**Kick-off: brushless servomotor for feed and handling axes**

Machine builders who buy our drives want a matching brushless servomotor that turns a pulley, pinion or screw directly. We make components in series on our own lines, and will pay for tooling where 8,000 motors a year repay it. This is a mid-priced product: cost counts, but so do years without attention.

**Ratings.** 2.6 N m continuous, 8 N m peak, 3,000 rpm and 820 W, from a 400 V drive with a 565 V DC bus. Cogging must stay under 2 % of continuous torque, peak to peak, because some axes creep. The drive reads any common shaft feedback. Its 24 V fault loop must open if any winding overheats, also at standstill. No holding brake.

**Machine side.** The motor bolts to a metal plate:
- spigot 80 j6, 3 mm high
- four M6 screws on a 100 mm circle, put in from the motor's side with plain 12 mm washers
- shaft end 14 k6 x 30 mm, key 5 x 5 x 20 mm, M5 thread in the end
- customers push hubs right up to the shaft's shoulder

**Cables.** Existing cables have M23 plugs, eight-way for power and twelve-way for signals. An installer must be able to turn each outlet by hand from rearward, past its own side of the motor, to forward.

**Loads.** 500 N across the middle of the shaft end and 50 N along it, either way. Calculated bearing life is at least 20,000 h at full load and speed.

**Room and mass.** With the outlets pointing rearward and no plugs fitted:
- body within 105 mm square
- height over the outlets within 155 mm
- no more than 175 mm behind the mounting face
- no more than 4 kg

**Surroundings.** 0 to 40 °C, coolant splash and dust, IP65. There is no fan and no cooling water.

Processes, materials and suppliers are open.

The designer's answer:

**What the ratings and loads ask for**

2.6 N m at 3,000 rpm is 2.6 × 314 = 817 W. The hard cases are standstill, where the copper heats with no airflow, and a belt pulling the shaft end with 500 N. The front bearing's middle lies 17.5 mm behind the mounting face and the rear one's 98.5 mm. The load acts 15 mm in front, so the rear bearing carries 500 × 32.5 / 81 = 201 N and the front one 701 N.

**Fitting the torque into 175 mm**

A 91.3 mm square body holds the 100 mm bolt circle and stays inside 105 mm. The stator is 82 mm outside, 46 mm in the bore and 40 mm long. At a mean gap radius of 22.7 mm, the shear in the gap is 2.6 / (2π × 0.0227² × 0.04) = 20 kPa continuous and 62 kPa at peak.

Each of the twelve teeth carries one coil of 120 turns of 0.475 mm wire. Four in series make a phase of 5.7 ohm. I estimate 1.43 N m per ampere hot, so standstill needs 1.8 A and loses 3 × 1.8² × 5.7 × 1.5 = 83 W. A 30 mm stack would need a third more current and lose about 120 W.

Coils that span several teeth are the alternative. Their heads cross one another and stand further out. With the connector mouths 155 mm behind the face, 10 mm more at each end would use up all the length that is left.

**Creeping without cogging**

Eight poles and twelve teeth cog 24 times a turn, every 15°. The magnets sit in two rows stepped by 7.5°, so the pulses of one row oppose the other's. Their backs are crowned at R16, which widens the gap toward their edges. One lamination serves both rows: its key tab stands 3.75° off a pole, and the rear pack is turned over.

The magnets are glued between ribs and banded with 0.3 mm of glass tape. That leaves 0.6 mm of running gap.

**Insulation round the coils**

Moulded PPS-GF40 rings cover both pack ends. Folded liners, 0.25 mm thick, line the slots and stand 3 mm out of the pack. Plain polyester would age quickly above about 130 °C, below the 140 °C at which the thermal switches open. The liners are therefore a 155 °C laminate of aramid paper and polyester film, which costs more. A T-shaped PPS wedge closes each liner, and its fin parts the two phases in the slot. Neighbouring coils are 1.8 mm apart, which lets the winding needle through.

A moulded terminal cover separates the soldered joints from the case and shield.

**Holding steel in aluminium**

The bonded pack is shrunk into the case with 0.055 to 0.185 mm of interference, which also carries the heat out. Warming by 75 K takes away 11.4e-6 × 82 × 75 = 0.07 mm, so the loosest pairs let go when hot. A 3 mm dowel through the case therefore stands in a notch of the pack. At peak torque it carries 8 / 0.040 = 200 N, or 28 MPa in shear.

The tightest pairs put 0.185 / 82 × 70 GPa = 158 MPa into the case on average. That is close to the alloy's yield, and the thin corners see more.

**A housing in four pieces**

A single cast pot would need draft along a deep bore, then heavy boring into its porous core. I use an extruded 6063-T6 case between die-cast A380 ends. The extrusion gives four corner flutes for the mounting screws, with 2.7 mm of wall left round the stator. A 12 mm washer clears that wall by 0.3 mm. Solid lands beside the flutes take the M4 threads, so no tie rods compete for the corners.

Iron for the same housing would add about 1.6 kg and break the 4 kg limit.

The flange, rear shield and cover are cast near to size and turned on their registers, seats and O-ring grooves. The flange's screws enter from the mounting face. The boss round the shaft lies 1 mm below that face, so a hub against the shoulder runs clear.

At this volume the laminations justify progressive dies. The shaft and balance rings are turned, and the retainer and clamp are stamped.

**Bearings, shaft and seal**

A 6204 at the front, rated about 12.8 kN, lasts (12,800 / 701)³ = 6,100 million turns, or 34,000 h at 3,000 rpm. A 6202 there, at 7.65 kN, would last only about 7,200 h. The 6202 goes at the rear.

The front bearing is held both ways by a shoulder, a circlip and a C-shaped retainer. The rear one slides under a 60 N wave washer and takes up the difference in expansion. The washer and a 50 N outward pull put 110 N of thrust on the front bearing; at 110 / 701 = 0.16, under 0.2, that takes no life. The washer alone would leave only 10 N in hand against a 50 N inward push, hence the retainer.

The shaft is 42CrMo4. Its weakest section is the output keyway, which leaves a circle of 11 mm. There 500 N × 11 mm gives 42 MPa in bending and 8 N m gives 31 MPa in torsion, 68 MPa combined. The keyway's notch may triple that to 200 MPa, still below the 350 MPa or so that the steel, if quenched and tempered, bears in fatigue.

The FKM seal runs on a 19.9 mm track, whose hardening isn't in the model yet. The front bearing passes over it without scoring it.

**Feedback and the heat signal**

An encoder is finer, but puts electronics behind a hot winding. I choose a bought two-pole resolver, which the drive reads and which is only iron and copper, and accept its coarser angle. A stamped ring clamps its stator, so it can be turned to electrical zero.

At standstill one phase can carry more current than the others. A single thermal switch could miss that, so three in series, one on each phase, open at 140 °C.

**Leads and outlets**

Two bought M23 elbows stand side by side on the shield, 28 mm apart. Each turns the required 180° beside its neighbour, and about 21° more at each end if the neighbour points outward.

The phase leads run from pins in the rear insulator to a keyed socket in the terminal cover. The connector's own leads plug in there. The switches have a separate two-pole plug and the resolver a six-pole one. The earth lead has its own screw in the shield. The power connector's four small contacts have no wires.

**Assembly and service**

1. Insulate, wind and impregnate the stator. Press the dowel into the case, heat the case and drop the stator in from the rear.
2. Fit the terminal cover with its sockets, then the shield with its O-ring and wave washer.
3. Build the rotor with magnets, bands and bearings. Slide the flange onto it, slip the retainer in sideways and screw it down.
4. Guide the rotor in with a mandrel on its tail, running in the shield's 28 mm way. This keeps the magnets off the teeth.
5. Fit the resolver, screw down the connector bases, latch in the elbows, join the plugs and phase the resolver.
6. Close the cover, then add label and key.

Removing the cover gives access to the plugs and the resolver. The rotor comes out forward with its flange. The stator stays in its case for life.

**Check against the brief**

- **2.6 N m continuous, 820 W:** to be tested. The body sheds about 0.058 m² × 10 × 60 K = 35 W, so the machine's plate must take most of the 83 W. Iron loss at 200 Hz comes on top. The plate's least size has to be worked out and put to the buyer.
- **8 N m peak:** to be tested, especially near full speed, where the voltage over the winding's inductance must first be worked out. The shaft and dowel carry it.
- **3,000 rpm on the 400 V drive:** to be tested. I estimate 280 V between lines.
- **Cogging under 2 %:** to be tested. I estimate 0.03 N m, about 1 %.
- **500 N and 50 N, 20,000 h:** met by calculation, at 34,000 h. Grease life in a hot motor is to be worked out and tested.
- **Spigot 80 j6:** met on the drawing, which allows j6's own 79.993 to 80.012 mm. Those 0.019 mm are 0.002 mm less than turning needs, so each flange is gauged, which adds cost; a trial has to show whether that is enough.
- **Other machine-side sizes, washers and hub clearance:** met, for hubs under 69 mm across, which fit inside the spigot's rim, with a 0.8 mm bore chamfer to clear the shaft's root. Whether customers have others must be asked. The shield's corners stand behind the mounting screws, so these need a spanner or an angled key.
- **M23 outlets, turned by hand:** met, with 8 and 12 contacts and 180° each.
- **Heat signal:** not shown. A switch on each phase opens 15 K below the liners' 155 °C, but at peak 3 × 6.2² × 5.7 × 1.5 = 990 W warms the 276 g of copper by 9 K/s. The drive must limit the time at peak, and the switches' response is to be tested.
- **Size:** met, at 91.3 mm square, 137.3 mm high and 155 mm behind the face, against 105, 155 and 175 mm.
- **Mass:** met by estimate, 3.2 kg of 4 kg.
- **IP65 and 0 to 40 °C:** to be tested. O-rings with 20 % squeeze close the housing's registers and the connector bases, and the dowel's hole relies on its press fit and the label. There is no breather, so pressure changes load the shaft seal; if it leaks, a vent is needed.
- **Cost:** not costed. Tooling has to be set against 8,000 motors a year.

Two more weak spots remain. The liners' laminate has to be tried for folding, above all at the lips, which bend round 0.3 mm. The tightest shrink fits may yield the case at its flutes, so their 0.185 mm must come down, by matching packs to cases by size. Both need testing before release.

design.py (build123d, millimetres) builds the pieces and their assembly, and ends with product, the parts list, where each made piece names the folder of its shop programs. Its other words: bodies: what moves as one, the first standing still; joins: how the copies of a body hold; joints: a tree, each at 0 in the pose drawn; after: joints that move first; holds_by: the pair that keeps a setting, or hand, or load; cables: drawn only; order: each copy with the way it comes from, and how far; show: about six seconds of the product at work; stands: false if it is held, hung or bolted down; mounted: what a wall, door or bench holds; carries: the load of its use; yearly: how many are made in a year; spec: the ratings, loads, sizes and flows of such a product; drives: what moves each axis; tolerances: datums, sizes and fits that matter, by piece. Part 1 of 2:

FILE: design.py
"""Brushless servomotor, 91.3 mm frame: 8 poles, 12 teeth, resolver, two swivelling M23 connectors.

Round pieces have the motor's axis as their z, toward the shaft end, and y upward.
A station is a place along that axis, counted from the mounting face.
"""

import math

from build123d import *


# ---- Outside
SIDE = 91.3
HALF = SIDE / 2
FLANGE_T, CASE_L, SHIELD_L, COVER_T = 10, 91, 31, 3
CASE_END = -FLANGE_T - CASE_L
SHIELD_END = CASE_END - SHIELD_L
FLANGE_CORNER_R = 6
REAR_CORNER_D = 106
FLUTE, FLUTE_BEVEL, FLUTE_R, FLUTE_EDGE_R = 27, 7.8, 5, 0.8  # room for an ISO 7089 washer under each M6 mounting screw
LABEL_L, LABEL_H, LABEL_T = 62, 21, 0.2
LABEL_STATION, LABEL_RISE = -99, 7.5

# ---- Mounting face and shaft end, IEC 60072-1 F100 and 14 x 30
SPIGOT_D, SPIGOT_H = 80, 3
BOLT_CIRCLE, BOLT_HOLE = 100, 6.6
END_D, END_L = 14, 30
KEY_B, KEY_L, KEY_SUNK, KEY_STATION = 5, 20, 3, 14  # DIN 6885 A
KEYWAY_B = KEY_B - 0.02  # P9
END_THREAD, END_THREAD_L, END_CENTRE_D = 5, 12.5, 6.7  # DIN 332 D
RECESS_D, RECESS_DEPTH = 70, 2.5
BOSS_D, BOSS_SUNK, COLLAR_WAY_D = 44, 1, 24  # a hub on the shaft's shoulder runs clear of the boss

# ---- Screws; those without a lock washer are set with thread locker
PITCH = {3: 0.5, 4: 0.7, 5: 0.8}
CLEARANCE = {3: 3.4, 4: 4.5}
CASE_SCREW, CASE_SCREW_L, CASE_THREAD_L = 4, 16, 12  # lengths
PORT_Y, PORT_Z = 40.5, 23
COUNTERBORE_D, SCREW_GRIP = 7.5, 5.5
SMALL_SCREW = 3
SMALL_SCREW_L, SMALL_THREAD_L, SMALL_BOSS_D = 8, 6.5, 7
COVER_CIRCLE, COUNTERSINK_D, COUNTERSUNK_HEAD_D = 97, 6.8, 6.72
COVER_SCREW_L, COVER_THREAD_L, COVER_BOSS_FACE = 30, 5.3, -8.5
CASE_SCREWS = [(a * PORT_Y, b * PORT_Z) for a in (1, -1) for b in (1, -1)]

# ---- Registers and their O-rings
STATOR_BORE, REGISTER_BORE, ROOM_BORE = 82, 80, 76  # the resolver's room leaves wall for the connectors' threads
REGISTER_L, REGISTER_PLAY, REGISTER_WALL = 5, 0.04, 3
CORD, GROOVE_DEPTH, GROOVE_W, GROOVE_FROM = 1.5, 1.2, 2.1, 1.2
LEAD_IN, LEAD_IN_L = 0.5, 0.9
STOCK = 0.5  # on cast faces that are machined
CAST_R = 0.6  # in the castings' inside corners
BEYOND = 65  # a radius that clears the corners of every casting

# ---- Bearings and shaft seal
FRONT_BORE, FRONT_OD, FRONT_W, FRONT_INNER_D = 20, 47, 14, 28.6  # 6204
REAR_BORE, REAR_OD, REAR_W, REAR_INNER_D = 15, 35, 11, 21.4  # 6202
BEARING_FIT = 0.01  # k6 on the shaft, at the bearings and the shaft end
FRONT_BEARING, REAR_BEARING = -10.5, -93  # stations of their front faces
FRONT_SHOULDER = FRONT_BEARING - FRONT_W
SEAL_OD, SEAL_W, SEAL_STOP, SEAL_BITE = 30, 5, -3, 0.1  # pressed in from behind, up to the flange's wall
SEAL_MOUTH = SEAL_STOP - SEAL_W - 0.5
TRACK_D = FRONT_BORE - 0.1  # within h11 for the seal, and the bearing passes without touching it
RETAINER_T, RETAINER_OD, RETAINER_EAR_R, RETAINER_MOUTH, RETAINER_GAP = 2.5, 54, 5.5, 28, 0.2  # the bearing stands proud of the hub, and the ears spring down onto their bosses
RETAINER_SCREW_R = 28.5  # a straight driver passes beside the rotor
SHAFT_CLIP_T, SHAFT_CLIP_GROOVE, SHAFT_CLIP_SLOT = 1.2, 19, 1.3  # DIN 471
WAVE_OD, WAVE_ID, WAVE_T, WAVE_H, WAVE_BITE = 34.6, 29, 0.4, 1.7, 0.2  # 3.8 free, 60 N as fitted
FRONT_HUB_D, FRONT_HUB_END, FLANGE_WEB = 54, FRONT_SHOULDER + RETAINER_GAP, 3.5
FRONT_WALL, ABUTMENT_D = 6.5, 42  # the shoulder bears on the outer ring only
CORE_IN, CORE_OUT, CORE_DEPTH = 41.3, 43.6, 7
CORE_ARCS = [(-23, 46), (36, 108), (157, 46), (216, 108)]  # start and sweep, between the case screws
CORE_POCKETS = [(a * 23, b * 40) for a in (1, -1) for b in (1, -1)]
RIBS, RIB_T, RIB_H = 6, 2.4, 7

# ---- Stator
SHEET, SHEETS, STACK_FRONT = 0.5, 80, -40
STACK_L = SHEET * SHEETS
STACK_REAR, STACK_MIDDLE = STACK_FRONT - STACK_L, STACK_FRONT - STACK_L / 2
STATOR_OD, STATOR_ID = STATOR_BORE + 0.1, 46  # shrunk in
DOWEL_D, DOWEL_L, DOWEL_FIT, DOWEL_SUNK, DOWEL_STATION = 3, 6, 0.02, 0.05, -73  # under the label; it clocks the pack, and holds it when heat eases the shrink fit
NOTCH_W, NOTCH_FLOOR = DOWEL_D + 0.1, 39.3  # in the pack's rim, behind a tooth
TEETH, TOOTH_W = 12, 6.5
TOOTH_STEP = 360 / TEETH
SLOT_TOP, SLOT_FLOOR, SLOT_MOUTH, SLOT_R = 24.6, 36.5, 2.4, 1
PIN_R, PEG_HOLE, PEG_D, PEG_L = 37.4, 2.5, 2.35, 2
INSULATOR_OD, INSULATOR_T, INSULATOR_PLAY = 78.8, 3, 0.1  # with the liner's end, 3.3 of creepage to the pack's face
CAP_H, FENCE_H, FENCE_T, COLLAR_H, COLLAR_T, POST_D = 4, 8, 1.2, 9, 1.4, 3.6
PIN_D, PIN_L, PIN_SUNK, PIN_FIT, PIN_COLLAR_D, PIN_COLLAR_T = 1.2, 8, 3.5, 0.01, 2.1, 0.6
LINER_T, LINER_R, LINER_LIP_R, LINER_MOUTH, LINER_PLAY = 0.25, 0.8, 0.3, 2.5, 0.02
LINER_L = STACK_L + 2 * INSULATOR_T
WEDGE_L, WEDGE_T, WEDGE_FIN_T, WEDGE_PLAY = 52, 1.1, 1.2, 0.04  # it laps the liner's lips: 3.3 of creepage to the tooth tips
COIL_IN, COIL_OUT, COIL_GAP, COIL_R = 26.2, 35.2, 0.95, 1.2  # the winding needle passes between two coils
POWER_LEAD_D, SIGNAL_LEAD_D = 1.6, 1  # over PTFE
SLEEVED_D, SENSOR_LEAD_D = 1.1, 1.2  # magnet wire in glass sleeving, and double-insulated PTFE wire
COIL_WINDOW = TOOTH_W / 2 + LINER_T + 2 * LINER_PLAY
SWITCH_L, SWITCH_W, SWITCH_T, SWITCH_TEETH = 8, 6, 3, (6, 7, 8)  # one on each phase
SWITCH_SLEEVE_L, SWITCH_SLEEVE_T = 13, 0.5
PHASE_TEETH, STAR_TOOTH = (1, 2, 3), 11  # teeth whose posts carry a terminal pin

# ---- Terminal cover, from the pack's rear face, and the plugs inside the motor
TERMINAL_WALL, TERMINAL_PLAY, TERMINAL_END_PLAY, FINGER_L = 1.3, 0.1, 0.7, 3  # the pack is stacked to height within half a sheet
GATE_FLAT = 0.3  # on the skirt, so that the gate's vestige clears the case
SKIRT_H = STACK_REAR - CASE_END - REGISTER_L - TERMINAL_END_PLAY
DECK_H, DECK_OD, DECK_ID = 18.5, 74.8, 47  # height of its inner face
POLE_PITCH, PANEL_SOCKET_R, WINDOW_PLAY = 3, 29.2, 1.4
PHASE_SOCKET, SENSOR_SOCKET = (3, 285), (2, 140)  # poles and angle
PANEL_SOCKET_T, PANEL_SOCKET_L, PANEL_FLANGE, PANEL_BARB = 7, 15.5, 1, 0.5
LEAD_PLUG_T, LEAD_PLUG_L, LEAD_PLUG_IN, LATCH_W, LATCH_T = 4.6, 14, 8, 3, 0.8

# ---- Rotor
POLES, CORE_FLAT, MAGNET_OD, MAGNET_W, MAGNET_L, CROWN_R = 8, 18.6, 44.2, 14.4, 20, 16
SKEW = 180 / math.lcm(POLES, TEETH)  # the rows of magnets are stepped by half a cogging period; with their crowns, cogging is 1% of the rated torque
MAGNET_RIB_H, MAGNET_PLAY, BAND_T = 0.8, 0.1, 0.3
PACK_D, PACK_FIT, COLLAR_D, NECK_D = 22, 0.04, 26, 19
PACK_KEY_B, PACK_KEY_DEPTH, PACK_HOLE, PACK_HOLE_R = 4, 1.4, 2.5, 14.5
RING_D, RING_T, RING_FIT, RING_CHAMFER = 34, 4, 0.05, 0.4  # drilled as needed to balance the rotor
PACK_SHOULDER, PACK_END = STACK_FRONT + RING_T, STACK_REAR - RING_T - 1
RELIEF_W, RELIEF_DEPTH, END_RELIEF_R = 1.3, 0.2, 1  # run-outs for the grinding wheel

# ---- Resolver, size 15, and the shaft's tail
RESOLVER_OD, RESOLVER_BACK_D, RESOLVER_BORE = 36.83, 33, 9.52
RESOLVER_L, RESOLVER_RIM_L, RESOLVER_ROTOR_D, RESOLVER_GAP = 16, 10, 20, 0.3
RESOLVER_FRONT = -108
RESOLVER_STEP, RESOLVER_REAR = RESOLVER_FRONT - RESOLVER_RIM_L, RESOLVER_FRONT - RESOLVER_L
RESOLVER_SOCKET_R, RESOLVER_SOCKET_L, RESOLVER_SOCKET_WALL, RESOLVER_TURN = 11, 4.2, 0.7, 180  # on its back, inside the clamp's bore
RESOLVER_PITCH, RESOLVER_PLUG_W, RESOLVER_PLUG_T, RESOLVER_PLUG_L = 1.25, 9, 3, 6.5
TAIL_THREAD, TAIL_PITCH, TAIL_END, TAIL_CENTRE_D = 8, 1, -131, 3
TAIL_SHOULDER, TAIL_RELIEF_D, TAIL_RELIEF_W = RESOLVER_REAR + 0.5, 6.5, 1.5
TAIL_WASHER_T, TAIL_NUT_T = 2, 4
CLAMP_T, CLAMP_ID, CLAMP_OD, CLAMP_EAR_R, CLAMP_SCREW_R, CLAMP_GAP = 3, 33.4, 47, 6.5, 23.5, 0.1  # the resolver's rim, bought within 0.05, stands proud, and the ears spring down onto their bosses

# ---- Inside the rear shield and cover, from the shield's front face
SHIELD_WEB, REAR_HUB_D, REAR_HUB_END, SHAFT_WAY_D = 3, 42, 8.5, 28  # the way is bored H8, and guides the rotor's mandrel at assembly
WAVE_FLOOR = REAR_BEARING - REAR_W - WAVE_H - CASE_END
RESOLVER_FLOOR, CLAMP_FACE = RESOLVER_FRONT - CASE_END, RESOLVER_STEP - CASE_END + CLAMP_GAP
RESOLVER_SEAT_D = RESOLVER_OD + 0.05
EARTH_R, EARTH_BOSS_D, EARTH_FACE, EARTH_SCREW_L, EARTH_THREAD_L = 29.5, 8, -14, 8, 7.5
LUG_T, LUG_REACH, LUG_TUBE, EARTH_WASHER_T = 0.8, 12, 3.2, 0.9  # DIN 46234 4-1
SHIELD_STOCK = 0.8  # on the outline, at the parting
CORNER_WALL, CORNER_FROM, PAD_WALL, PAD_WIDTH = 2.1, 3.5, 7.8, 42  # round the cored corners
PAD_CORES = [(side * x, y, d) for side in (1, -1) for x, y, d in ((17.5, 41.3, 5), (11, 42.2, 3.8))]  # from both faces, beside the connectors' threads
LEAD_WAY_D, LEAD_WAY_SHIFT, LEAD_WAY_DEPTH = 13, 0.8, 15  # under each connector, wide enough for its plugs
COVER_EDGE = 0.4
COVER_WEB = 2.5

# ---- Connectors, M23 x 1 angled receptacles, from the middle of their pads
SOCKET_STATION, SOCKET_Y = -117, 14
BASE_W, BASE_H, BASE_FOOT, BASE_SCREWS, STEM_D = 25.7, 11.5, 3, 19.8, 22
BASE_SCREW_L, BASE_THREAD_L, BASE_HOLE_DEPTH = 8, 6.1, 6.85  # blind and flat-bottomed, so that none passes the seals
STEM_BORE, SWIVEL_D, SWIVEL_L = 15, 19, 7
PLUG_H, BARREL_D, BARREL_L, BARREL_BORE = 30.5, 26.6, 24, 19
RIDGE_W, RIDGE_TOP, BACK_W, BACK_X, BACK_RIB_X = 8, 46, 16.5, 8, 11.5
SHOULDER_X, CHEEK_H, STEM_SEAM = 1.5, 0.4, 3
COUPLING_D, SLEEVE_L, SLEEVE_COLLAR_D, SLEEVE_BORE = 23, 14, 25, 20.4
CONTACT_TAIL, CONTACT_TIP, INSERT_BACK = -11, -36, -15
POWER_FACE, SIGNAL_FACE = -30, -33
SOCKET_RING = 17  # bore of the O-ring under the base
SWIVEL = (-21, 201)  # each way until it meets its neighbour, when that points outward

# ---- Limits of the fits, under and over the size as drawn
END_LIMITS = [-0.009, 0.002]
SPIGOT_LIMITS = [-0.007, 0.012]  # 80 j6, IEC 60072-1; tight for the lathe, so each flange is gauged
FRONT_SEAT_LIMITS, REAR_SEAT_LIMITS = [-0.008, 0.005], [-0.009, 0.002]  # 20 k6 and 15 k6
STATOR_LIMITS, CORE_LIMITS = [-0.01, 0.085], [-0.04, 0.02]  # the stator's rim and the rotor's bore, which stay tight when hot

FLOOR = (Align.CENTER, Align.CENTER, Align.MIN)
HANGING = (Align.CENTER, Align.CENTER, Align.MAX)
FLIP = Rot(0, 180, 0)


def slope(degrees):
    return math.tan(math.radians(degrees))


def polar(radius, degrees):
    return radius * math.cos(math.radians(degrees)), radius * math.sin(math.radians(degrees))


MOUNTING_HOLES = [polar(BOLT_CIRCLE / 2, 45 + 90 * k) for k in range(4)]
COVER_SCREWS = [polar(COVER_CIRCLE / 2, 45 + 90 * k) for k in range(4)]
THIRDS = (90, 210, 330)
PEGS = [polar(PIN_R, a) for a in THIRDS]
CLAMP_SCREWS = [polar(CLAMP_SCREW_R, a) for a in THIRDS]
RETAINER_SCREWS = [polar(RETAINER_SCREW_R, a) for a in THIRDS]
PACK_HOLES = [polar(PACK_HOLE_R, 45 + 90 * k) for k in range(4)]
BASE_HOLES = [(a * BASE_SCREWS / 2, b * BASE_SCREWS / 2) for a in (1, -1) for b in (1, -1)]
# Contacts as (across, up) from the plug's axis.
POWER_PINS = {"U": (5.3, -1), "PE": (2.2, -4.9), "V": (-2.2, -4.9), "W": (-5.3, -1)}
BRAKE_PINS = [polar(5.6, a) for a in (36, 72, 108, 144)]
SIGNAL_PINS = [polar(6.2, 110 + 40 * k) for k in range(9)] + [polar(2.4, 90 + 120 * k) for k in range(3)]
POWER_PIN_D, SIGNAL_PIN_D = 2, 1


def outline(points, plane=Plane.XY):
    """A closed outline; a third number rounds that corner."""
    with BuildSketch(plane) as sketch:
        Polygon(*[point[:2] for point in points], align=None)
        for x, y, *radius in points:
            if radius:
                fillet(sketch.vertices().sort_by_distance((x, y, 0))[0], radius[0])
    return sketch.sketch


def half_section(points):
    """Radius and height, to be revolved about z."""
    return outline(points, Plane.XZ)


def band(inner, outer, z0, z1):
    return half_section([(inner, z0), (outer, z0), (outer, z1), (inner, z1)])


def outside_of(contour, z):
    """What a lathe takes off outside a contour, up to the free end at z."""
    return half_section([*contour, (contour[-1][0], z), (contour[0][0], z)])


def inside_of(contour):
    """What a boring bar takes out inside a contour."""
    return half_section([*contour, (0, contour[-1][1]), (0, contour[0][1])])


def cone(d, height, draft):
    """A boss or core pin, d across at z = 0, that narrows by its draft toward z = height."""
    with BuildPart() as pin:
        revolve(half_section([(0, 0), (d / 2, 0), (d / 2 - abs(height) * slope(draft), height), (0, height)]), Axis.Z)
    return pin.part


def drill_depth(thread, length):
    return length + 3 * PITCH[thread]


def tapped_hole(thread, length):
    """A blind thread that runs down from z = 0, with the tap drill's point under it."""
    core, depth = (thread - PITCH[thread]) / 2, drill_depth(thread, length)
    with BuildPart() as hole:
        revolve(half_section([(0, 0), (thread / 2, 0), (thread / 2, -length), (core, -length), (core, -depth), (0, -depth - core / slope(59))]), Axis.Z)
    return hole.part


def register(bore, face, way):
    """The turned contour of a register that stands on the face at that height, and of the face."""
    r, end = (bore - REGISTER_PLAY) / 2, face + way * REGISTER_L
    return [(r - LEAD_IN, end), (r, end - way * LEAD_IN_L), (r, face), (BEYOND, face)]


def ring_groove(bore, face, way):
    """Floor radius and both flanks of a register's O-ring groove."""
    return bore / 2 - GROOVE_DEPTH, face + way * GROOVE_FROM, face + way * (GROOVE_FROM + GROOVE_W)


def mouth(bore, z, way):
    """The lead-in of a bore that opens toward way at height z."""
    return [(bore / 2 + LEAD_IN, z), (bore / 2, z - way * LEAD_IN_L)]


def eared_outline(across, ear_r, screw_r):
    """A round plate with an ear for each of three screws, as corners with their radii."""
    flank = math.degrees(math.acos((across / 2 - ear_r) / screw_r))
    return [
        (*polar(across / 2 / math.cos(math.radians(spread)), angle + step), radius)
        for angle in THIRDS for step, spread, radius in ((0, flank, ear_r), (60, 60 - flank, across / 2))
    ]


def plug_width(poles):
    return poles * POLE_PITCH + 0.8


def socket_width(poles):
    return plug_width(poles) + 2.6


def rear_outline(grown=0.0, plane=Plane.XY):
    with BuildSketch(plane) as sketch:
        Rectangle(SIDE + 2 * grown, SIDE + 2 * grown)
        Circle(REAR_CORNER_D / 2 + grown, mode=Mode.INTERSECT)
    return sketch.sketch


# ================================================================ Housing

FLANGE_FACE = [(SPIGOT_D / 2 - LEAD_IN, SPIGOT_H), (SPIGOT_D / 2, SPIGOT_H - LEAD_IN), (SPIGOT_D / 2, 0), (BEYOND, 0)]
FLANGE_REGISTER = register(REGISTER_BORE, -FLANGE_T, -1)
FLANGE_GROOVE = ring_groove(REGISTER_BORE, -FLANGE_T, -1)
FLANGE_BEARING_BORE = [*mouth(FRONT_OD, FRONT_HUB_END, -1), (FRONT_OD / 2, FRONT_BEARING), (ABUTMENT_D / 2 - 1, FRONT_BEARING)]
FLANGE_SEAL_BORE = [*mouth(SEAL_OD, SEAL_MOUTH, -1), (SEAL_OD / 2, SEAL_STOP), (COLLAR_WAY_D / 2, SEAL_STOP), (COLLAR_WAY_D / 2, 0)]


def flange_casting():
    """Parted at the mounting face; the ejector half forms the plate's sides, the hub and the ribs."""
    floor, back, end = -RECESS_DEPTH - FLANGE_WEB, -FLANGE_T - STOCK, -FLANGE_T - REGISTER_L
    spigot, rim, rim_in, hub = SPIGOT_D / 2, REGISTER_BORE / 2, REGISTER_BORE / 2 - REGISTER_WALL, FRONT_HUB_D / 2
    seat, seal, way, shoulder = FRONT_OD / 2, SEAL_OD / 2, COLLAR_WAY_D / 2, FRONT_BEARING - 0.4
    with BuildPart() as casting:
        with BuildSketch(Plane.XY.offset(STOCK)):
            RectangleRounded(SIDE, SIDE, FLANGE_CORNER_R)
        extrude(amount=back - STOCK, taper=1.5)
        Cylinder(rim_in + 1, 4 * FLANGE_T, mode=Mode.SUBTRACT)
        revolve(half_section([
            (way - 0.25, -BOSS_SUNK), (BOSS_D / 2, -BOSS_SUNK), (BOSS_D / 2 + 0.3, -RECESS_DEPTH, 0.8), (RECESS_D / 2 - 0.4, -RECESS_DEPTH, 0.8),
            (RECESS_D / 2, SPIGOT_H), (spigot + 0.3, SPIGOT_H), (spigot + STOCK, STOCK, 0.6),
            (rim + 1.3, STOCK), (rim + 1.3, back), (rim + 0.55, back, 0.6), (rim + 0.3, end),
            (rim_in, end), (rim_in - 0.55, floor, 1.5), (hub + 0.9, floor, 1.5), (hub, FRONT_HUB_END), (seat - 0.25, FRONT_HUB_END),
            (seat - 1, shoulder), (ABUTMENT_D / 2, shoulder), (ABUTMENT_D / 2 - 0.4, -FRONT_WALL, 0.8), (seal + 3.2, -FRONT_WALL, 0.8), (seal + 3, SEAL_MOUTH),
            (seal - 0.25, SEAL_MOUTH), (seal - 0.7, SEAL_STOP - 0.4, CAST_R), (way - STOCK, SEAL_STOP - 0.4),
        ]), Axis.Z)
        with BuildSketch(Plane.XY.offset(floor + 1)):  # ribs from hub to register
            with PolarLocations((hub + rim_in) / 2, RIBS):
                Rectangle(rim_in - hub + 2, RIB_T + 1)
        extrude(amount=-RIB_H - 1, taper=3.6)
        fillet(casting.edges(Select.NEW), CAST_R)
        with Locations(*[(x, y, floor + 1) for x, y in RETAINER_SCREWS]):  # bosses for the bearing retainer
            add(cone(SMALL_BOSS_D + 1.3, FRONT_HUB_END - floor - 1, 2))
        with Locations(*[(x, y, back) for x, y in MOUNTING_HOLES]):
            add(cone(BOLT_HOLE - STOCK, STOCK - back, 3), mode=Mode.SUBTRACT)
        with Locations(*[(x, y, STOCK) for x, y in CASE_SCREWS]):
            add(cone(COUNTERBORE_D - STOCK, SCREW_GRIP - FLANGE_T, 4.5), mode=Mode.SUBTRACT)
        channel = half_section([(CORE_IN, back), (CORE_OUT, back), (CORE_OUT - 0.4, back + CORE_DEPTH, 0.6), (CORE_IN + 0.4, back + CORE_DEPTH, 0.6)])
        for start, sweep in CORE_ARCS:  # cored out under the case's wall
            revolve(Rot(0, 0, start) * channel, Axis.Z, sweep, mode=Mode.SUBTRACT)
        with Locations(*[(x, y, back) for x, y in CORE_POCKETS]):
            add(cone(7, CORE_DEPTH + 0.5, 3.6), mode=Mode.SUBTRACT)
    return casting.part


def make_front_flange():
    with BuildPart() as flange:
        add(flange_casting())
        revolve(outside_of(FLANGE_FACE, SPIGOT_H + 1), Axis.Z, mode=Mode.SUBTRACT)
        revolve(outside_of(FLANGE_REGISTER, FRONT_HUB_END), Axis.Z, mode=Mode.SUBTRACT)
        revolve(band(BEYOND, *FLANGE_GROOVE), Axis.Z, mode=Mode.SUBTRACT)
        for contour in (FLANGE_BEARING_BORE, FLANGE_SEAL_BORE):
            revolve(inside_of(contour), Axis.Z, mode=Mode.SUBTRACT)
        with Locations(*[Pos(x, y, FRONT_HUB_END) * FLIP for x, y in RETAINER_SCREWS]):
            add(tapped_hole(SMALL_SCREW, SMALL_THREAD_L), mode=Mode.SUBTRACT)
        with Locations(*MOUNTING_HOLES):
            Hole(BOLT_HOLE / 2)
        with Locations(*CASE_SCREWS):
            CounterBoreHole(CLEARANCE[CASE_SCREW] / 2, COUNTERBORE_D / 2, FLANGE_T - SCREW_GRIP)
    return flange.part


RETAINER_OUTLINE = eared_outline(RETAINER_OD, RETAINER_EAR_R, RETAINER_SCREW_R)


def make_bearing_retainer():
    """Clamps the front bearing's outer ring; its mouth lets it slide in sideways over the shaft, in front of the finished rotor."""
    with BuildPart() as retainer:
        with BuildSketch() as plate:
            add(outline(RETAINER_OUTLINE))
            Circle(ABUTMENT_D / 2, mode=Mode.SUBTRACT)
            Rectangle(RETAINER_MOUTH, RETAINER_OD, align=(Align.CENTER, Align.MAX), mode=Mode.SUBTRACT)
            fillet(plate.vertices().sort_by(lambda corner: abs(abs(corner.X) - RETAINER_MOUTH / 2))[:4], 1.5)
            with Locations(*RETAINER_SCREWS):
                Circle(CLEARANCE[SMALL_SCREW] / 2, mode=Mode.SUBTRACT)
        extrude(amount=RETAINER_T)
    return retainer.part


CASE_CORNER = [(HALF, FLUTE, FLUTE_EDGE_R), (FLUTE + FLUTE_BEVEL, FLUTE, FLUTE_R), (FLUTE, FLUTE + FLUTE_BEVEL, FLUTE_R), (FLUTE, HALF, FLUTE_EDGE_R)]
CASE_SECTION = [(c * x - s * y, s * x + c * y, r) for c, s in ((1, 0), (0, 1), (-1, 0), (0, -1)) for x, y, r in CASE_CORNER]
STATOR_STOP = STACK_FRONT - CASE_END
CASE_BORE = [*mouth(STATOR_BORE, 0, -1), (STATOR_BORE / 2, STATOR_STOP), (REGISTER_BORE / 2, STATOR_STOP), *mouth(REGISTER_BORE, CASE_L, 1)[::-1]]
DOWEL_SEAT = Plane((-HALF, 0, DOWEL_STATION - CASE_END), z_dir=(-1, 0, 0))


def make_case():
    """An extrusion with four flutes, drilled and tapped in the solid lands beside them; z = 0 is its rear end."""
    with BuildPart() as case:
        extrude(outline(CASE_SECTION), CASE_L)
        revolve(inside_of(CASE_BORE), Axis.Z, mode=Mode.SUBTRACT)
        with Locations(Plane.XY.offset(CASE_L), FLIP):
            with Locations(*CASE_SCREWS):
                add(tapped_hole(CASE_SCREW, CASE_THREAD_L), mode=Mode.SUBTRACT)
        with Locations(DOWEL_SEAT):
            Hole((DOWEL_D - DOWEL_FIT) / 2, DOWEL_L)
    return case.part


SHIELD_REGISTER = register(STATOR_BORE, 0, 1)
SHIELD_GROOVE = ring_groove(STATOR_BORE, 0, 1)
SHIELD_BEARING_BORE = [*mouth(REAR_OD + 0.02, REAR_HUB_END, 1), (REAR_OD / 2 + 0.01, WAVE_FLOOR), (SHAFT_WAY_D / 2, WAVE_FLOOR), (SHAFT_WAY_D / 2, RESOLVER_FLOOR - 1)]
SHIELD_REAR_BORE = [(BEYOND, -SHIELD_L), *mouth(ROOM_BORE, -SHIELD_L, -1), (ROOM_BORE / 2, REGISTER_L + 1 - SHIELD_L), (ROOM_BORE / 2 - 1.5, REGISTER_L + 2.5 - SHIELD_L)]
SHIELD_RESOLVER_BORE = [(CLAMP_SCREW_R + SMALL_BOSS_D / 2 + 1, CLAMP_FACE), *mouth(RESOLVER_SEAT_D, CLAMP_FACE, -1), (RESOLVER_SEAT_D / 2, RESOLVER_FLOOR), (SHAFT_WAY_D / 2 - 1, RESOLVER_FLOOR)]
SOCKET_PADS = [Plane((y, HALF, SOCKET_STATION - CASE_END), x_dir=(1, 0, 0), z_dir=(0, 1, 0)) for y in (SOCKET_Y, -SOCKET_Y)]
LEAD_WAYS = [pad * Pos(-side * LEAD_WAY_SHIFT, 0) for pad, side in zip(SOCKET_PADS, (1, -1))]


def lead_way_core(proud):
    """The slide's pin that forms the way for the leads, standing that far proud of the pad."""
    return Pos(0, 0, proud) * cone(LEAD_WAY_D + 2 * proud * slope(3), -LEAD_WAY_DEPTH - proud, 3)


def corner_pockets(z):
    """The four cored corners of the shield at that height: outside the cover's seal, and clear of the connector pads."""
    lean = (z + SHIELD_L + STOCK) * slope(1.9)
    with BuildSketch(Plane.XY.offset(z)) as pockets:
        add(rear_outline(-CORNER_WALL - lean))
        Circle(ROOM_BORE / 2 + CORNER_WALL + lean, mode=Mode.SUBTRACT)
        for turn in (0, 90):
            Rectangle(2 * (CORNER_FROM + lean), SIDE, rotation=turn, mode=Mode.SUBTRACT)
        Rectangle(PAD_WIDTH + 2 * lean, SIDE, align=(Align.CENTER, Align.MIN), mode=Mode.SUBTRACT)
        with Locations((0, HALF)):
            Rectangle(2 * (SOCKET_Y + BASE_W / 2 + lean), 2 * (PAD_WALL + lean), mode=Mode.SUBTRACT)
        fillet(pockets.vertices(), 1.6 - lean)
    return sorted(pockets.sketch.faces(), key=lambda face: (face.center().X > 0, face.center().Y > 0))


def shield_casting():
    """What both halves form, parted at the front face; the ejector half has the outside and the resolver's room."""
    web, end, boss = STOCK - SHIELD_WEB, -SHIELD_L - STOCK, CLAMP_FACE - STOCK
    rim, rim_in, room, hub = STATOR_BORE / 2, STATOR_BORE / 2 - REGISTER_WALL, ROOM_BORE / 2, REAR_HUB_D / 2
    seat, nest, way = REAR_OD / 2, RESOLVER_SEAT_D / 2, SHAFT_WAY_D / 2
    with BuildPart() as casting:
        extrude(rear_outline(SHIELD_STOCK, Plane.XY.offset(STOCK)), end - STOCK, taper=0.9)
        Cylinder(room + 0.4, 4 * SHIELD_L, mode=Mode.SUBTRACT)
        revolve(half_section([
            (seat - 0.25, REAR_HUB_END), (hub, REAR_HUB_END), (hub + 0.5, STOCK, 1.2), (rim_in - 0.1, STOCK, 0.8), (rim_in + 0.3, REGISTER_L),
            (rim + 0.3, REGISTER_L), (rim + 0.55, STOCK, 0.6), (rim + 1.3, STOCK), (rim + 1.3, end), (room - 0.25, end), (room - 0.85, web, 1.5),
            (hub + 0.9, web, 1), (hub + 0.2, boss), (nest - 0.25, boss), (nest - 0.8, RESOLVER_FLOOR - 0.4, 0.8), (way - STOCK, RESOLVER_FLOOR - 0.4),
            (way - 0.25, WAVE_FLOOR + 0.4), (seat - 0.9, WAVE_FLOOR + 0.4, 0.8),
        ]), Axis.Z)
        with Locations(*[(x, y, web) for x, y in CLAMP_SCREWS]):
            add(cone(SMALL_BOSS_D + 1.3, boss - web, 2.5))
        with Locations((EARTH_R, 0, web)):
            add(cone(EARTH_BOSS_D + 1.2, EARTH_FACE - web, 3))
        with BuildSketch(Plane.XY.offset(web)):  # windows for the stator's two sockets
            for poles, angle in (PHASE_SOCKET, SENSOR_SOCKET):
                with PolarLocations(PANEL_SOCKET_R + 0.3, 1, angle):
                    RectangleRounded(PANEL_SOCKET_T + 2 * WINDOW_PLAY + 0.6, socket_width(poles) + 2 * WINDOW_PLAY + 0.6, 2)
        extrude(amount=SHIELD_WEB, taper=5.7, mode=Mode.SUBTRACT)
        for x, y, d in PAD_CORES:
            add(Pos(x, y, STOCK) * cone(d, -CORE_DEPTH, 3.6), mode=Mode.SUBTRACT)
            add(Pos(x, y - 0.8, end) * cone(d, CORE_DEPTH, 3.6), mode=Mode.SUBTRACT)
        for sections in zip(corner_pockets(end), corner_pockets(-SCREW_GRIP - STOCK)):
            loft(sections, ruled=True, mode=Mode.SUBTRACT)
        with BuildSketch(Plane.XY.offset(-SCREW_GRIP)):  # steps across the corners take the cover's screws
            with PolarLocations(COVER_CIRCLE / 2 - 2.5, 4, 45):
                Rectangle(12, 7)
        extrude(amount=COVER_BOSS_FACE + SCREW_GRIP, taper=6)
        floors, steps = (casting.faces().filter_by(Plane.XY).filter_by_position(Axis.Z, z - 0.01, z + 0.01) for z in (-SCREW_GRIP - STOCK, COVER_BOSS_FACE))
        fillet(floors.edges() + steps.edges().filter_by(GeomType.CIRCLE), CAST_R)
    return casting.part


def make_rear_shield():
    """z = 0 is the face that lies on the case."""
    with BuildPart() as shield:
        add(shield_casting())
        extrude(rear_outline(), 2 * SHIELD_L, both=True, mode=Mode.INTERSECT)
        revolve(outside_of(SHIELD_REGISTER, REAR_HUB_END), Axis.Z, mode=Mode.SUBTRACT)
        revolve(band(BEYOND, *SHIELD_GROOVE), Axis.Z, mode=Mode.SUBTRACT)
        revolve(inside_of(SHIELD_BEARING_BORE), Axis.Z, mode=Mode.SUBTRACT)
        for contour in (SHIELD_REAR_BORE, SHIELD_RESOLVER_BORE):
            revolve(inside_of([(contour[0][0], contour[0][1] - 1), *contour]), Axis.Z, mode=Mode.SUBTRACT)
        with Locations(*[Pos(x, y, -SHIELD_L) * FLIP for x, y in CASE_SCREWS]):
            CounterBoreHole(CLEARANCE[CASE_SCREW] / 2, COUNTERBORE_D / 2, SHIELD_L - SCREW_GRIP)
        with Locations(*[Pos(x, y, COVER_BOSS_FACE) * FLIP for x, y in COVER_SCREWS]):
            add(tapped_hole(SMALL_SCREW, COVER_THREAD_L), mode=Mode.SUBTRACT)
        with Locations(*[Pos(x, y, CLAMP_FACE) * FLIP for x, y in CLAMP_SCREWS]):
            add(tapped_hole(SMALL_SCREW, SMALL_THREAD_L), mode=Mode.SUBTRACT)
        with Locations(Pos(EARTH_R, 0, EARTH_FACE) * FLIP):
            add(tapped_hole(CASE_SCREW, EARTH_THREAD_L), mode=Mode.SUBTRACT)
        with Locations(*LEAD_WAYS):
            add(lead_way_core(1), mode=Mode.SUBTRACT)
        with Locations(*SOCKET_PADS):
            with Locations(*BASE_HOLES):
                CounterBoreHole((SMALL_SCREW - PITCH[SMALL_SCREW]) / 2, SMALL_SCREW / 2, BASE_THREAD_L, BASE_HOLE_DEPTH)
    return shield.part


COVER_REGISTER = register(ROOM_BORE, 0, 1)
COVER_GROOVE = ring_groove(ROOM_BORE, 0, 1)


def cover_casting():
    """Parted at the face that lies on the shield."""
    rim, rim_in, floor = ROOM_BORE / 2, ROOM_BORE / 2 - REGISTER_WALL, COVER_WEB - COVER_T
    with BuildPart() as casting:
        extrude(rear_outline(0, Plane.XY.offset(STOCK)), -COVER_T - STOCK, taper=2.6)
        chamfer(casting.faces().sort_by(Axis.Z)[0].edges(), COVER_EDGE)
        revolve(half_section([(0, 0), (rim + 1.3, 0), (rim + 1.3, STOCK), (rim + 0.55, STOCK, 0.6), (rim + 0.3, REGISTER_L), (0, REGISTER_L)]), Axis.Z)
        revolve(half_section([(0, floor), (rim_in - 0.5, floor, 1.5), (rim_in, REGISTER_L), (0, REGISTER_L)]), Axis.Z, mode=Mode.SUBTRACT)
    return casting.part


def make_rear_cover():
    with BuildPart() as cover:
        add(cover_casting())
        revolve(outside_of(COVER_REGISTER, REGISTER_L + 1), Axis.Z, mode=Mode.SUBTRACT)
        revolve(band(BEYOND, *COVER_GROOVE), Axis.Z, mode=Mode.SUBTRACT)
        with Locations(*[Pos(x, y, -COVER_T) * FLIP for x, y in COVER_SCREWS]):
            CounterSinkHole(CLEARANCE[SMALL_SCREW] / 2, COUNTERSINK_D / 2, counter_sink_angle=90)
    return cover.part


LABEL_OUTLINE = [(a * LABEL_L / 2, b * LABEL_H / 2, 0.8) for a, b in ((1, 1), (-1, 1), (-1, -1), (1, -1))]


def make_rating_label():
    with BuildPart() as label:
        extrude(outline(LABEL_OUTLINE), LABEL_T)
    return label.part


# ================================================================ Stator

def slot_half(radius, grown=0.0):
    """Half a slot's width, that far out along its middle."""
    return radius * slope(TOOTH_STEP / 2) - (TOOTH_W / 2 - grown) / math.cos(math.radians(TOOTH_STEP / 2))


def slot_room(grown=0.0):
    top, floor = SLOT_TOP - grown, SLOT_FLOOR + grown
    return [(top, -slot_half(top, grown), 0.3), (floor, -slot_half(floor, grown), SLOT_R), (floor, slot_half(floor, grown), SLOT_R), (top, slot_half(top, grown), 0.3)]


SLOT = [(STATOR_ID / 2 - 1, -SLOT_MOUTH / 2), (SLOT_TOP, -SLOT_MOUTH / 2), *slot_room(), (SLOT_TOP, SLOT_MOUTH / 2), (STATOR_ID / 2 - 1, SLOT_MOUTH / 2)]
NOTCH = [(-STATOR_OD / 2 - 0.2, NOTCH_W / 2), (-NOTCH_FLOOR, NOTCH_W / 2, 0.3), (-NOTCH_FLOOR, -NOTCH_W / 2, 0.3), (-STATOR_OD / 2 - 0.2, -NOTCH_W / 2)]
SLOT_ANGLES = [(k + 0.5) * TOOTH_STEP for k in range(TEETH)]


def make_stator_lamination():
    with BuildPart() as lamination:
        with BuildSketch():
            Circle(STATOR_OD / 2)
            Circle(STATOR_ID / 2, mode=Mode.SUBTRACT)
            with PolarLocations(0, TEETH, TOOTH_STEP / 2):
                add(outline(SLOT), mode=Mode.SUBTRACT)
            add(outline(NOTCH[::-1]), mode=Mode.SUBTRACT)
            with Locations(*PEGS):
                Circle(PEG_HOLE / 2, mode=Mode.SUBTRACT)
        extrude(amount=SHEET)
    return lamination.part


def make_end_insulator():
    """Lies on the pack with z = 0: a fence and a collar keep the coil heads in, and each tooth has a post for a pin."""
    bore, rim = STATOR_ID / 2 + 0.2, INSULATOR_OD / 2
    fence, collar, lean = bore + FENCE_T, PIN_R + COLLAR_T, 0.1
    with BuildPart() as insulator:
        revolve(half_section([
            (bore, 0), (rim, 0), (rim - 0.05, INSULATOR_T), (collar, INSULATOR_T), (collar - lean, COLLAR_H - 1), (PIN_R + lean, COLLAR_H - 1), (PIN_R, INSULATOR_T),
            (fence, INSULATOR_T), (fence - lean, FENCE_H), (bore + lean, FENCE_H),
        ]), Axis.Z)
        with BuildSketch():
            with PolarLocations(0, TEETH, TOOTH_STEP / 2):
                add(outline(slot_room(INSULATOR_PLAY)))
        extrude(amount=INSULATOR_T, mode=Mode.SUBTRACT)
        gap, cap = SLOT_MOUTH / 2 + INSULATOR_PLAY, TOOTH_W / 2 - 2 * INSULATOR_PLAY
        needle_way = outline([(-gap, 0), (gap, 0), (gap + 0.4, FENCE_H), (-gap - 0.4, FENCE_H)], Plane.YZ.offset(bore - 1))
        tooth_cap = outline([(-cap, INSULATOR_T), (cap, INSULATOR_T), (cap - 1, CAP_H), (1 - cap, CAP_H)], Plane.YZ.offset(COIL_IN - 0.4))
        for angle in SLOT_ANGLES:
            extrude(Rot(0, 0, angle) * needle_way, 3, mode=Mode.SUBTRACT)
            extrude(Rot(0, 0, angle - TOOTH_STEP / 2) * tooth_cap, COIL_OUT - COIL_IN + 0.7)
        with Locations((0, 0, INSULATOR_T)):
            with PolarLocations(PIN_R, TEETH):
                add(cone(POST_D, COLLAR_H - INSULATOR_T, 1))
        with Locations((0, 0, COLLAR_H)):
            with PolarLocations(PIN_R, TEETH):
                Hole((PIN_D - PIN_FIT) / 2, PIN_SUNK + 0.3)
        with Locations(*PEGS):
            add(cone(PEG_D, -PEG_L, 2))
    return insulator.part


LINER_FLOOR, LINER_TOP = SLOT_FLOOR - LINER_PLAY, SLOT_TOP + LINER_PLAY
LINER_BEND, LIP_BEND = 90 + TOOTH_STEP / 2, 90 - TOOTH_STEP / 2
LINER_FLAT = slot_half(LINER_FLOOR, -LINER_PLAY) - (LINER_R + LINER_T) * slope(LINER_BEND / 2)  # half the floor, between the bends
LIP_SETBACK = (LINER_LIP_R + LINER_T) * slope(LIP_BEND / 2)
LINER_LEG = (LINER_FLOOR - LINER_TOP) / math.sin(math.radians(LINER_BEND)) - (LINER_R + LINER_T) * slope(LINER_BEND / 2) - LIP_SETBACK
LINER_LIP = slot_half(LINER_TOP, -LINER_PLAY) - LIP_SETBACK - LINER_MOUTH / 2


def make_slot_liner():
    """A U of laminate with lips that turn in under the tooth tips; its floor lies on z = 0, with its length along y."""
    with BuildPart() as liner:
        with BuildSketch(Plane.XZ):
            with BuildLine():
                floor = Line((0, LINER_T / 2), (LINER_FLAT, LINER_T / 2))
                bend = JernArc(floor @ 1, floor % 1, LINER_R + LINER_T / 2, LINER_BEND)
                leg = PolarLine(bend @ 1, LINER_LEG, LINER_BEND)
                fold = JernArc(leg @ 1, leg % 1, LINER_LIP_R + LINER_T / 2, LIP_BEND)
                PolarLine(fold @ 1, LINER_LIP, 180)
                mirror(about=Plane.YZ)
            trace(line_width=LINER_T)
        extrude(amount=LINER_L / 2, both=True)
    return liner.part


WEDGE_SEAT = LINER_TOP + LINER_T


def make_slot_wedge():
    """A T along x: its foot, on z = 0, shuts the liner, and its fin parts the two phases that share the slot."""
    half = slot_half(WEDGE_SEAT, -LINER_PLAY - LINER_T - WEDGE_PLAY)
    with BuildPart() as wedge:
        with BuildSketch(Plane.XY.offset(WEDGE_T)):
            RectangleRounded(WEDGE_L, 2 * (half + WEDGE_T * slope(TOOTH_STEP / 2)), 1.5)
        extrude(amount=-WEDGE_T, taper=TOOTH_STEP / 2)
        fillet(wedge.faces().sort_by(Axis.Z)[0].edges(), LINER_LIP_R)
        with BuildSketch(Plane.XY.offset(WEDGE_T)):
            Rectangle(WEDGE_L - 1, WEDGE_FIN_T)
        extrude(amount=LINER_FLOOR - LINER_T - WEDGE_SEAT - WEDGE_T - 0.1, taper=0.6)
        fillet(wedge.faces().filter_by(Plane.XY).sort_by(Axis.Z)[1].inner_wires()[0].edges(), 0.3)
    return wedge.part


def coil_build(radius):
    """How thick the winding lies on the tooth at that radius."""
    return radius * slope(TOOTH_STEP / 2) - COIL_GAP - COIL_WINDOW


def coil_head(radius):
    """How far a coil's head stands out from the pack at that radius."""
    return CAP_H + coil_build(radius)


def make_coil():
    """120 turns of 0.475 wire round one tooth, which points along x."""
    with BuildPart() as coil:
        for radius in (COIL_IN, COIL_OUT):
            with BuildSketch(Plane.YZ.offset(radius - COIL_IN)):
                RectangleRounded(2 * (COIL_WINDOW + coil_build(radius)), STACK_L + 2 * coil_head(radius), COIL_R + coil_build(radius))
        loft()
        with BuildSketch(Plane.YZ):
            RectangleRounded(2 * COIL_WINDOW, STACK_L + 2 * CAP_H, COIL_R)
        extrude(amount=COIL_OUT - COIL_IN, mode=Mode.SUBTRACT)
    return coil.part


PIN_SECTION = [
    (0, 0), (PIN_D / 2 - 0.2, 0), (PIN_D / 2, 0.3), (PIN_D / 2, PIN_SUNK), (PIN_COLLAR_D / 2, PIN_SUNK, 0.2), (PIN_COLLAR_D / 2, PIN_SUNK + PIN_COLLAR_T, 0.2),
    (PIN_D / 2, PIN_SUNK + PIN_COLLAR_T), (PIN_D / 2, PIN_L, 0.2), (0, PIN_L),
]


def make_terminal_pin():
    """Its knurled foot is pressed into a post, up to the collar."""
    with BuildPart() as pin:
        revolve(half_section(PIN_SECTION), Axis.Z)
    return pin.part


def make_thermal_switch():
    """It lies along y, with a lead at each end."""
    with BuildPart() as switch:
        Box(SWITCH_W, SWITCH_L, SWITCH_T)
        fillet(switch.edges().filter_by(Axis.Y), 0.8)
    return switch.part


def make_switch_sleeve():
    """Two layers of film, sealed onto the leads at both ends: reinforced insulation between the winding and the 24 V loop."""
    with BuildPart() as sleeve:
        Box(SWITCH_W + 2 * SWITCH_SLEEVE_T, SWITCH_SLEEVE_L, SWITCH_T + 2 * SWITCH_SLEEVE_T)
        chamfer(sleeve.edges().filter_by(Axis.Z), 1.8)
        fillet(sleeve.faces().filter_by(Plane.XY).edges(), 0.6)
        add(make_thermal_switch(), mode=Mode.SUBTRACT)
        Cylinder(SENSOR_LEAD_D / 2 + 0.05, SWITCH_SLEEVE_L, rotation=(90, 0, 0), mode=Mode.SUBTRACT)
    return sleeve.part


def make_terminal_cover():
    """Stands on the pack's rear face at z = 0. It shuts the soldered joints off from the case and the shield, carries the two sockets, and stops the pack rearward."""
    rim, deck, wall, lean = STATOR_BORE / 2 - TERMINAL_PLAY, DECK_OD / 2, TERMINAL_WALL, 0.15
    with BuildPart() as cover:
        revolve(half_section([
            (rim - wall, 0), (rim, 0), (rim - lean, -SKIRT_H, 0.6), (deck, -SKIRT_H, 0.4), (deck - lean, -DECK_H - wall, 1), (DECK_ID / 2, -DECK_H - wall),
            (DECK_ID / 2 + 0.05, -DECK_H), (deck - lean - wall, -DECK_H, 0.5), (deck - wall, wall - SKIRT_H, 1), (rim - lean - wall, wall - SKIRT_H, 0.5),
        ]), Axis.Z)
        gate_flat = [(rim - GATE_FLAT, 0), (rim - GATE_FLAT - lean, -SKIRT_H), (rim + 1, -SKIRT_H), (rim + 1, 0)]
        extrude(outline(gate_flat, Plane.XZ), rim, both=True, mode=Mode.SUBTRACT)
        with BuildSketch():  # a finger in the pack's notch clocks it
            with Locations((wall / 2 - rim + 0.01, 0)):
                Rectangle(wall - 0.1, NOTCH_W - 2 * TERMINAL_PLAY)
        extrude(amount=FINGER_L, taper=2)
        with BuildSketch(Plane.XY.offset(-DECK_H)):  # windows, each with a way for its socket's catch
            for poles, angle in (PHASE_SOCKET, SENSOR_SOCKET):
                with PolarLocations(PANEL_SOCKET_R, 1, angle):
                    Rectangle(PANEL_SOCKET_T + 2 * TERMINAL_PLAY, socket_width(poles) + 2 * TERMINAL_PLAY)
                    Rectangle(PANEL_SOCKET_T / 2 + LATCH_T + TERMINAL_PLAY, LATCH_W + 2 * TERMINAL_PLAY, align=(Align.MIN, Align.CENTER))
        extrude(amount=-wall, taper=1, mode=Mode.SUBTRACT)
    return cover.part


def make_panel_socket(poles):
    """Its flange lies under the deck at z = 0, its mouth toward +z and its catch toward +x."""
    width, side, ear, slit = socket_width(poles) / 2, PANEL_SOCKET_T / 2, 7, 0.7
    with BuildPart() as socket:
        Box(PANEL_SOCKET_T, 2 * width, PANEL_SOCKET_L, align=FLOOR)
        Box(PANEL_SOCKET_T + 2 * PANEL_FLANGE, 2 * (width + PANEL_FLANGE), PANEL_FLANGE, align=HANGING)
        for way in (1, -1):  # sprung ears
            relief = [(width, 0.8), (width, TERMINAL_WALL), (width - slit, TERMINAL_WALL), (width - slit, ear), (width - 2 * slit, ear), (width - 2 * slit, 0.8)]
            barb = [(width - 0.1, TERMINAL_WALL), (width + PANEL_BARB, TERMINAL_WALL), (width, ear - 2), (width - 0.1, ear - 2)]
            extrude(outline([(way * y, z) for y, z in relief][::way], Plane.YZ), side, both=True, mode=Mode.SUBTRACT)
            extrude(outline([(way * y, z) for y, z in barb][::way], Plane.YZ), side - 1, both=True)
        extrude(outline([(side, PANEL_SOCKET_L - 3), (side + PANEL_BARB, PANEL_SOCKET_L - 3), (side, PANEL_SOCKET_L - 1)], Plane.XZ), LATCH_W / 2, both=True)
        with BuildSketch(Plane.XY.offset(PANEL_SOCKET_L)) as nest:
            Rectangle(LEAD_PLUG_T + 0.1, plug_width(poles) + 0.1)
            chamfer(nest.vertices().group_by(Axis.X)[0], 0.8)
        extrude(amount=-LEAD_PLUG_IN, mode=Mode.SUBTRACT)
    return socket.part


def make_lead_plug(poles):
    """In its socket's coordinates; two cut corners key it, and its latch hooks behind the catch."""
    side, nose, hook = PANEL_SOCKET_T / 2 + 0.05, PANEL_SOCKET_L - LEAD_PLUG_IN, PANEL_SOCKET_L - 3
    arm, back = side + PANEL_BARB, nose + LEAD_PLUG_L
    with BuildPart() as plug_body:
        with BuildSketch(Plane.XY.offset(nose)) as section:
            Rectangle(LEAD_PLUG_T, plug_width(poles))
            chamfer(section.vertices().group_by(Axis.X)[0], 0.8)
        extrude(amount=LEAD_PLUG_L)
        chamfer(plug_body.faces().sort_by(Axis.Z)[0].edges(), 0.3)
        extrude(outline([
            (arm, hook - 2), (arm + LATCH_T, hook - 2), (arm + LATCH_T, back), (arm, back), (arm, back - 1.5), (0, back - 1.5), (0, back - 2.5), (arm, back - 2.5),
            (arm, hook), (side, hook), (side, hook - 0.6),
        ], Plane.XZ), LATCH_W / 2, both=True)
    return plug_body.part


# ================================================================ Rotor

# Steps of the shaft on both sides of its collar: diameter, front station, rear station.
END_SEAT = (END_D + BEARING_FIT, END_L, 0)
SEAL_TRACK = (TRACK_D, 0, FRONT_BEARING + SHAFT_CLIP_SLOT)

FRONT_SEAT = (FRONT_BORE + BEARING_FIT, FRONT_BEARING, FRONT_SHOULDER)
PACK_SEAT = (PACK_D, PACK_SHOULDER, PACK_END)
NECK = (NECK_D, PACK_END, REAR_BEARING)
REAR_SEAT = (REAR_BORE + BEARING_FIT, REAR_BEARING, RESOLVER_FRONT)
RESOLVER_SEAT = (RESOLVER_BORE - 0.02, RESOLVER_FRONT, TAIL_SHOULDER)
TAIL = (TAIL_THREAD, TAIL_SHOULDER, TAIL_END)
SEAL_NOSE, SEAL_NOSE_L = 0.6, 1.5


def shaft_contours(stock=0.0):
    """From the tip and from the tail up to the collar, with grinding stock on the seats."""
    front, rear = [], []
    for (d, start, end), bevel, length in ((END_SEAT, 0.6, 0.6), (SEAL_TRACK, SEAL_NOSE, SEAL_NOSE_L)):
        front += [(d / 2 - bevel, start), (d / 2 + stock, start - length * (1 + stock / bevel)), (d / 2 + stock, end)]
    front += [(FRONT_SEAT[0] / 2 + stock, station) for station in FRONT_SEAT[1:]]
    front += [(COLLAR_D / 2 - 0.3, FRONT_SHOULDER), (COLLAR_D / 2, FRONT_SHOULDER - 0.3)]
    for (d, end, start), bevel, left in ((TAIL, 0.7, 0), (RESOLVER_SEAT, 0.25, stock), (REAR_SEAT, 0.5, stock), (NECK, 0.3, 0), (PACK_SEAT, 0.6, stock)):
        rear += [(d / 2 - bevel, start), (d / 2 + left, start + bevel + left), (d / 2 + left, end)]
    rear += [(COLLAR_D / 2 - 0.3, PACK_SHOULDER), (COLLAR_D / 2, PACK_SHOULDER + 0.3)]
    return front, rear


# Grooves as floor radius and both flanks.
FRONT_GROOVES = [(SHAFT_CLIP_GROOVE / 2, FRONT_BEARING, FRONT_BEARING + SHAFT_CLIP_SLOT), (FRONT_BORE / 2 - RELIEF_DEPTH, FRONT_SHOULDER, FRONT_SHOULDER + RELIEF_W)]
REAR_GROOVES = [(d / 2 - RELIEF_DEPTH, shoulder, shoulder - RELIEF_W) for d, shoulder, _ in (RESOLVER_SEAT, REAR_SEAT, PACK_SEAT)]
TAIL_GROOVE = (TAIL_RELIEF_D / 2, TAIL_SHOULDER, TAIL_SHOULDER - TAIL_RELIEF_W)
PACK_KEYWAY = (STACK_FRONT + 0.5, PACK_END - 1)  # stations of the cutter's middle


def make_shaft():
    """z = 0 is the shoulder of the shaft end, level with the mounting face."""
    front, rear = shaft_contours()
    relief = END_D / 2 - RELIEF_DEPTH
    with BuildPart() as shaft:
        revolve(half_section([(0, END_L), *front, *rear[::-1], (0, TAIL_END)]), Axis.Z)
        for groove in (*FRONT_GROOVES, *REAR_GROOVES, TAIL_GROOVE):
            revolve(band(COLLAR_D, *groove), Axis.Z, mode=Mode.SUBTRACT)
        with Locations((0, 0, END_RELIEF_R)):  # a round root at the shaft end's shoulder
            Cylinder(relief + END_RELIEF_R, 2 * END_RELIEF_R)
            Torus(relief + END_RELIEF_R, END_RELIEF_R, mode=Mode.SUBTRACT)
        revolve(band(END_SEAT[0] / 2, END_D, END_RELIEF_R, 3 * END_RELIEF_R), Axis.Z, mode=Mode.SUBTRACT)
        with Locations((0, 0, END_L)):
            add(tapped_hole(END_THREAD, END_THREAD_L), mode=Mode.SUBTRACT)
        for d, z, way in ((END_CENTRE_D, END_L, -1), (TAIL_CENTRE_D, TAIL_END, 1)):
            revolve(half_section([(0, z), (d / 2, z), (0, z + way * d / 2 / slope(30))]), Axis.Z, mode=Mode.SUBTRACT)
        with BuildSketch(Plane.XZ.offset(KEY_SUNK - END_D / 2)):
            with Locations((0, KEY_STATION)):
                SlotOverall(KEY_L, KEYWAY_B, rotation=90)
        extrude(amount=-KEY_B, mode=Mode.SUBTRACT)
        with BuildSketch(Plane.XZ.offset(PACK_KEY_DEPTH - PACK_D / 2)):  # for the rotor pack's tabs
            with Locations((0, sum(PACK_KEYWAY) / 2)):
                SlotCenterToCenter(PACK_KEYWAY[0] - PACK_KEYWAY[1], PACK_KEY_B, rotation=90)
        extrude(amount=-PACK_KEY_B, mode=Mode.SUBTRACT)
    return shaft.part


def turned(points, degrees):
    c, s = polar(1, degrees)
    return [(c * x - s * y, s * x + c * y, *radius) for x, y, *radius in points]


MAGNET_BED = MAGNET_W / 2 + MAGNET_PLAY
POLE_EDGE = [(CORE_FLAT + MAGNET_RIB_H, -MAGNET_BED), (CORE_FLAT, -MAGNET_BED), (CORE_FLAT, MAGNET_BED), (CORE_FLAT + MAGNET_RIB_H, MAGNET_BED)]
POLE_ANGLES = [k * 360 / POLES + SKEW / 2 for k in range(POLES)]
CORE_OUTLINE = [point for angle in POLE_ANGLES for point in turned(POLE_EDGE, angle)]
CORE_BORE, TAB_B, TAB_TIP = PACK_D - PACK_FIT, PACK_KEY_B - 0.1, PACK_D / 2 - PACK_KEY_DEPTH + 0.2


def make_rotor_lamination():
    """Eight flats with ribs that place the magnets, and a tab that keys it to the shaft. The tab stands half the skew off a pole, so a pack that is turned over steps its row."""
    with BuildPart() as lamination:
        with BuildSketch():
            add(outline(CORE_OUTLINE))
            Circle(CORE_BORE / 2, mode=Mode.SUBTRACT)
            with Locations((0, TAB_TIP)):
                Rectangle(TAB_B, 2, align=(Align.CENTER, Align.MIN))
            with Locations(*PACK_HOLES):
                Circle(PACK_HOLE / 2, mode=Mode.SUBTRACT)
        extrude(amount=SHEET)
    return lamination.part


def make_magnet():
    """A loaf-shaped segment, crowned so that the gap widens toward its edges; its flat lies on x = 0."""
    with BuildPart() as magnet:
        with BuildSketch():
            Rectangle(MAGNET_OD, MAGNET_W, align=(Align.MIN, Align.CENTER))
            with Locations((MAGNET_OD / 2 - CORE_FLAT - CROWN_R, 0)):
                Circle(CROWN_R, mode=Mode.INTERSECT)
        extrude(amount=MAGNET_L)
    return magnet.part


def make_bandage():
    """Tape drawn taut over the crowns of one row."""
    with BuildPart() as bandage:
        with BuildSketch():
            for radius, mode in ((CROWN_R + BAND_T, Mode.ADD), (CROWN_R, Mode.SUBTRACT)):
                corner = MAGNET_OD / 2 - CROWN_R + radius / math.cos(math.pi / POLES)
                add(outline([(*polar(corner, angle), radius) for angle in POLE_ANGLES]), mode=mode)
        extrude(amount=MAGNET_L)
    return bandage.part


def make_balance_ring():
    with BuildPart() as ring:
        revolve(band((PACK_D - RING_FIT) / 2, RING_D / 2, 0, RING_T), Axis.Z)
        chamfer(ring.edges().filter_by(GeomType.CIRCLE), RING_CHAMFER)
    return ring.part


# ================================================================ Resolver

RESOLVER_NEST = Plane((RESOLVER_SOCKET_R + RESOLVER_SOCKET_WALL, 0, -RESOLVER_L - RESOLVER_SOCKET_WALL - RESOLVER_PLUG_T / 2), x_dir=(0, 1, 0), z_dir=(1, 0, 0))


def resolver_plug_section():
    with BuildSketch() as section:
        Rectangle(RESOLVER_PLUG_W, RESOLVER_PLUG_T)
        chamfer(section.vertices().group_by(Axis.Y)[-1], 0.6)
    return section.sketch
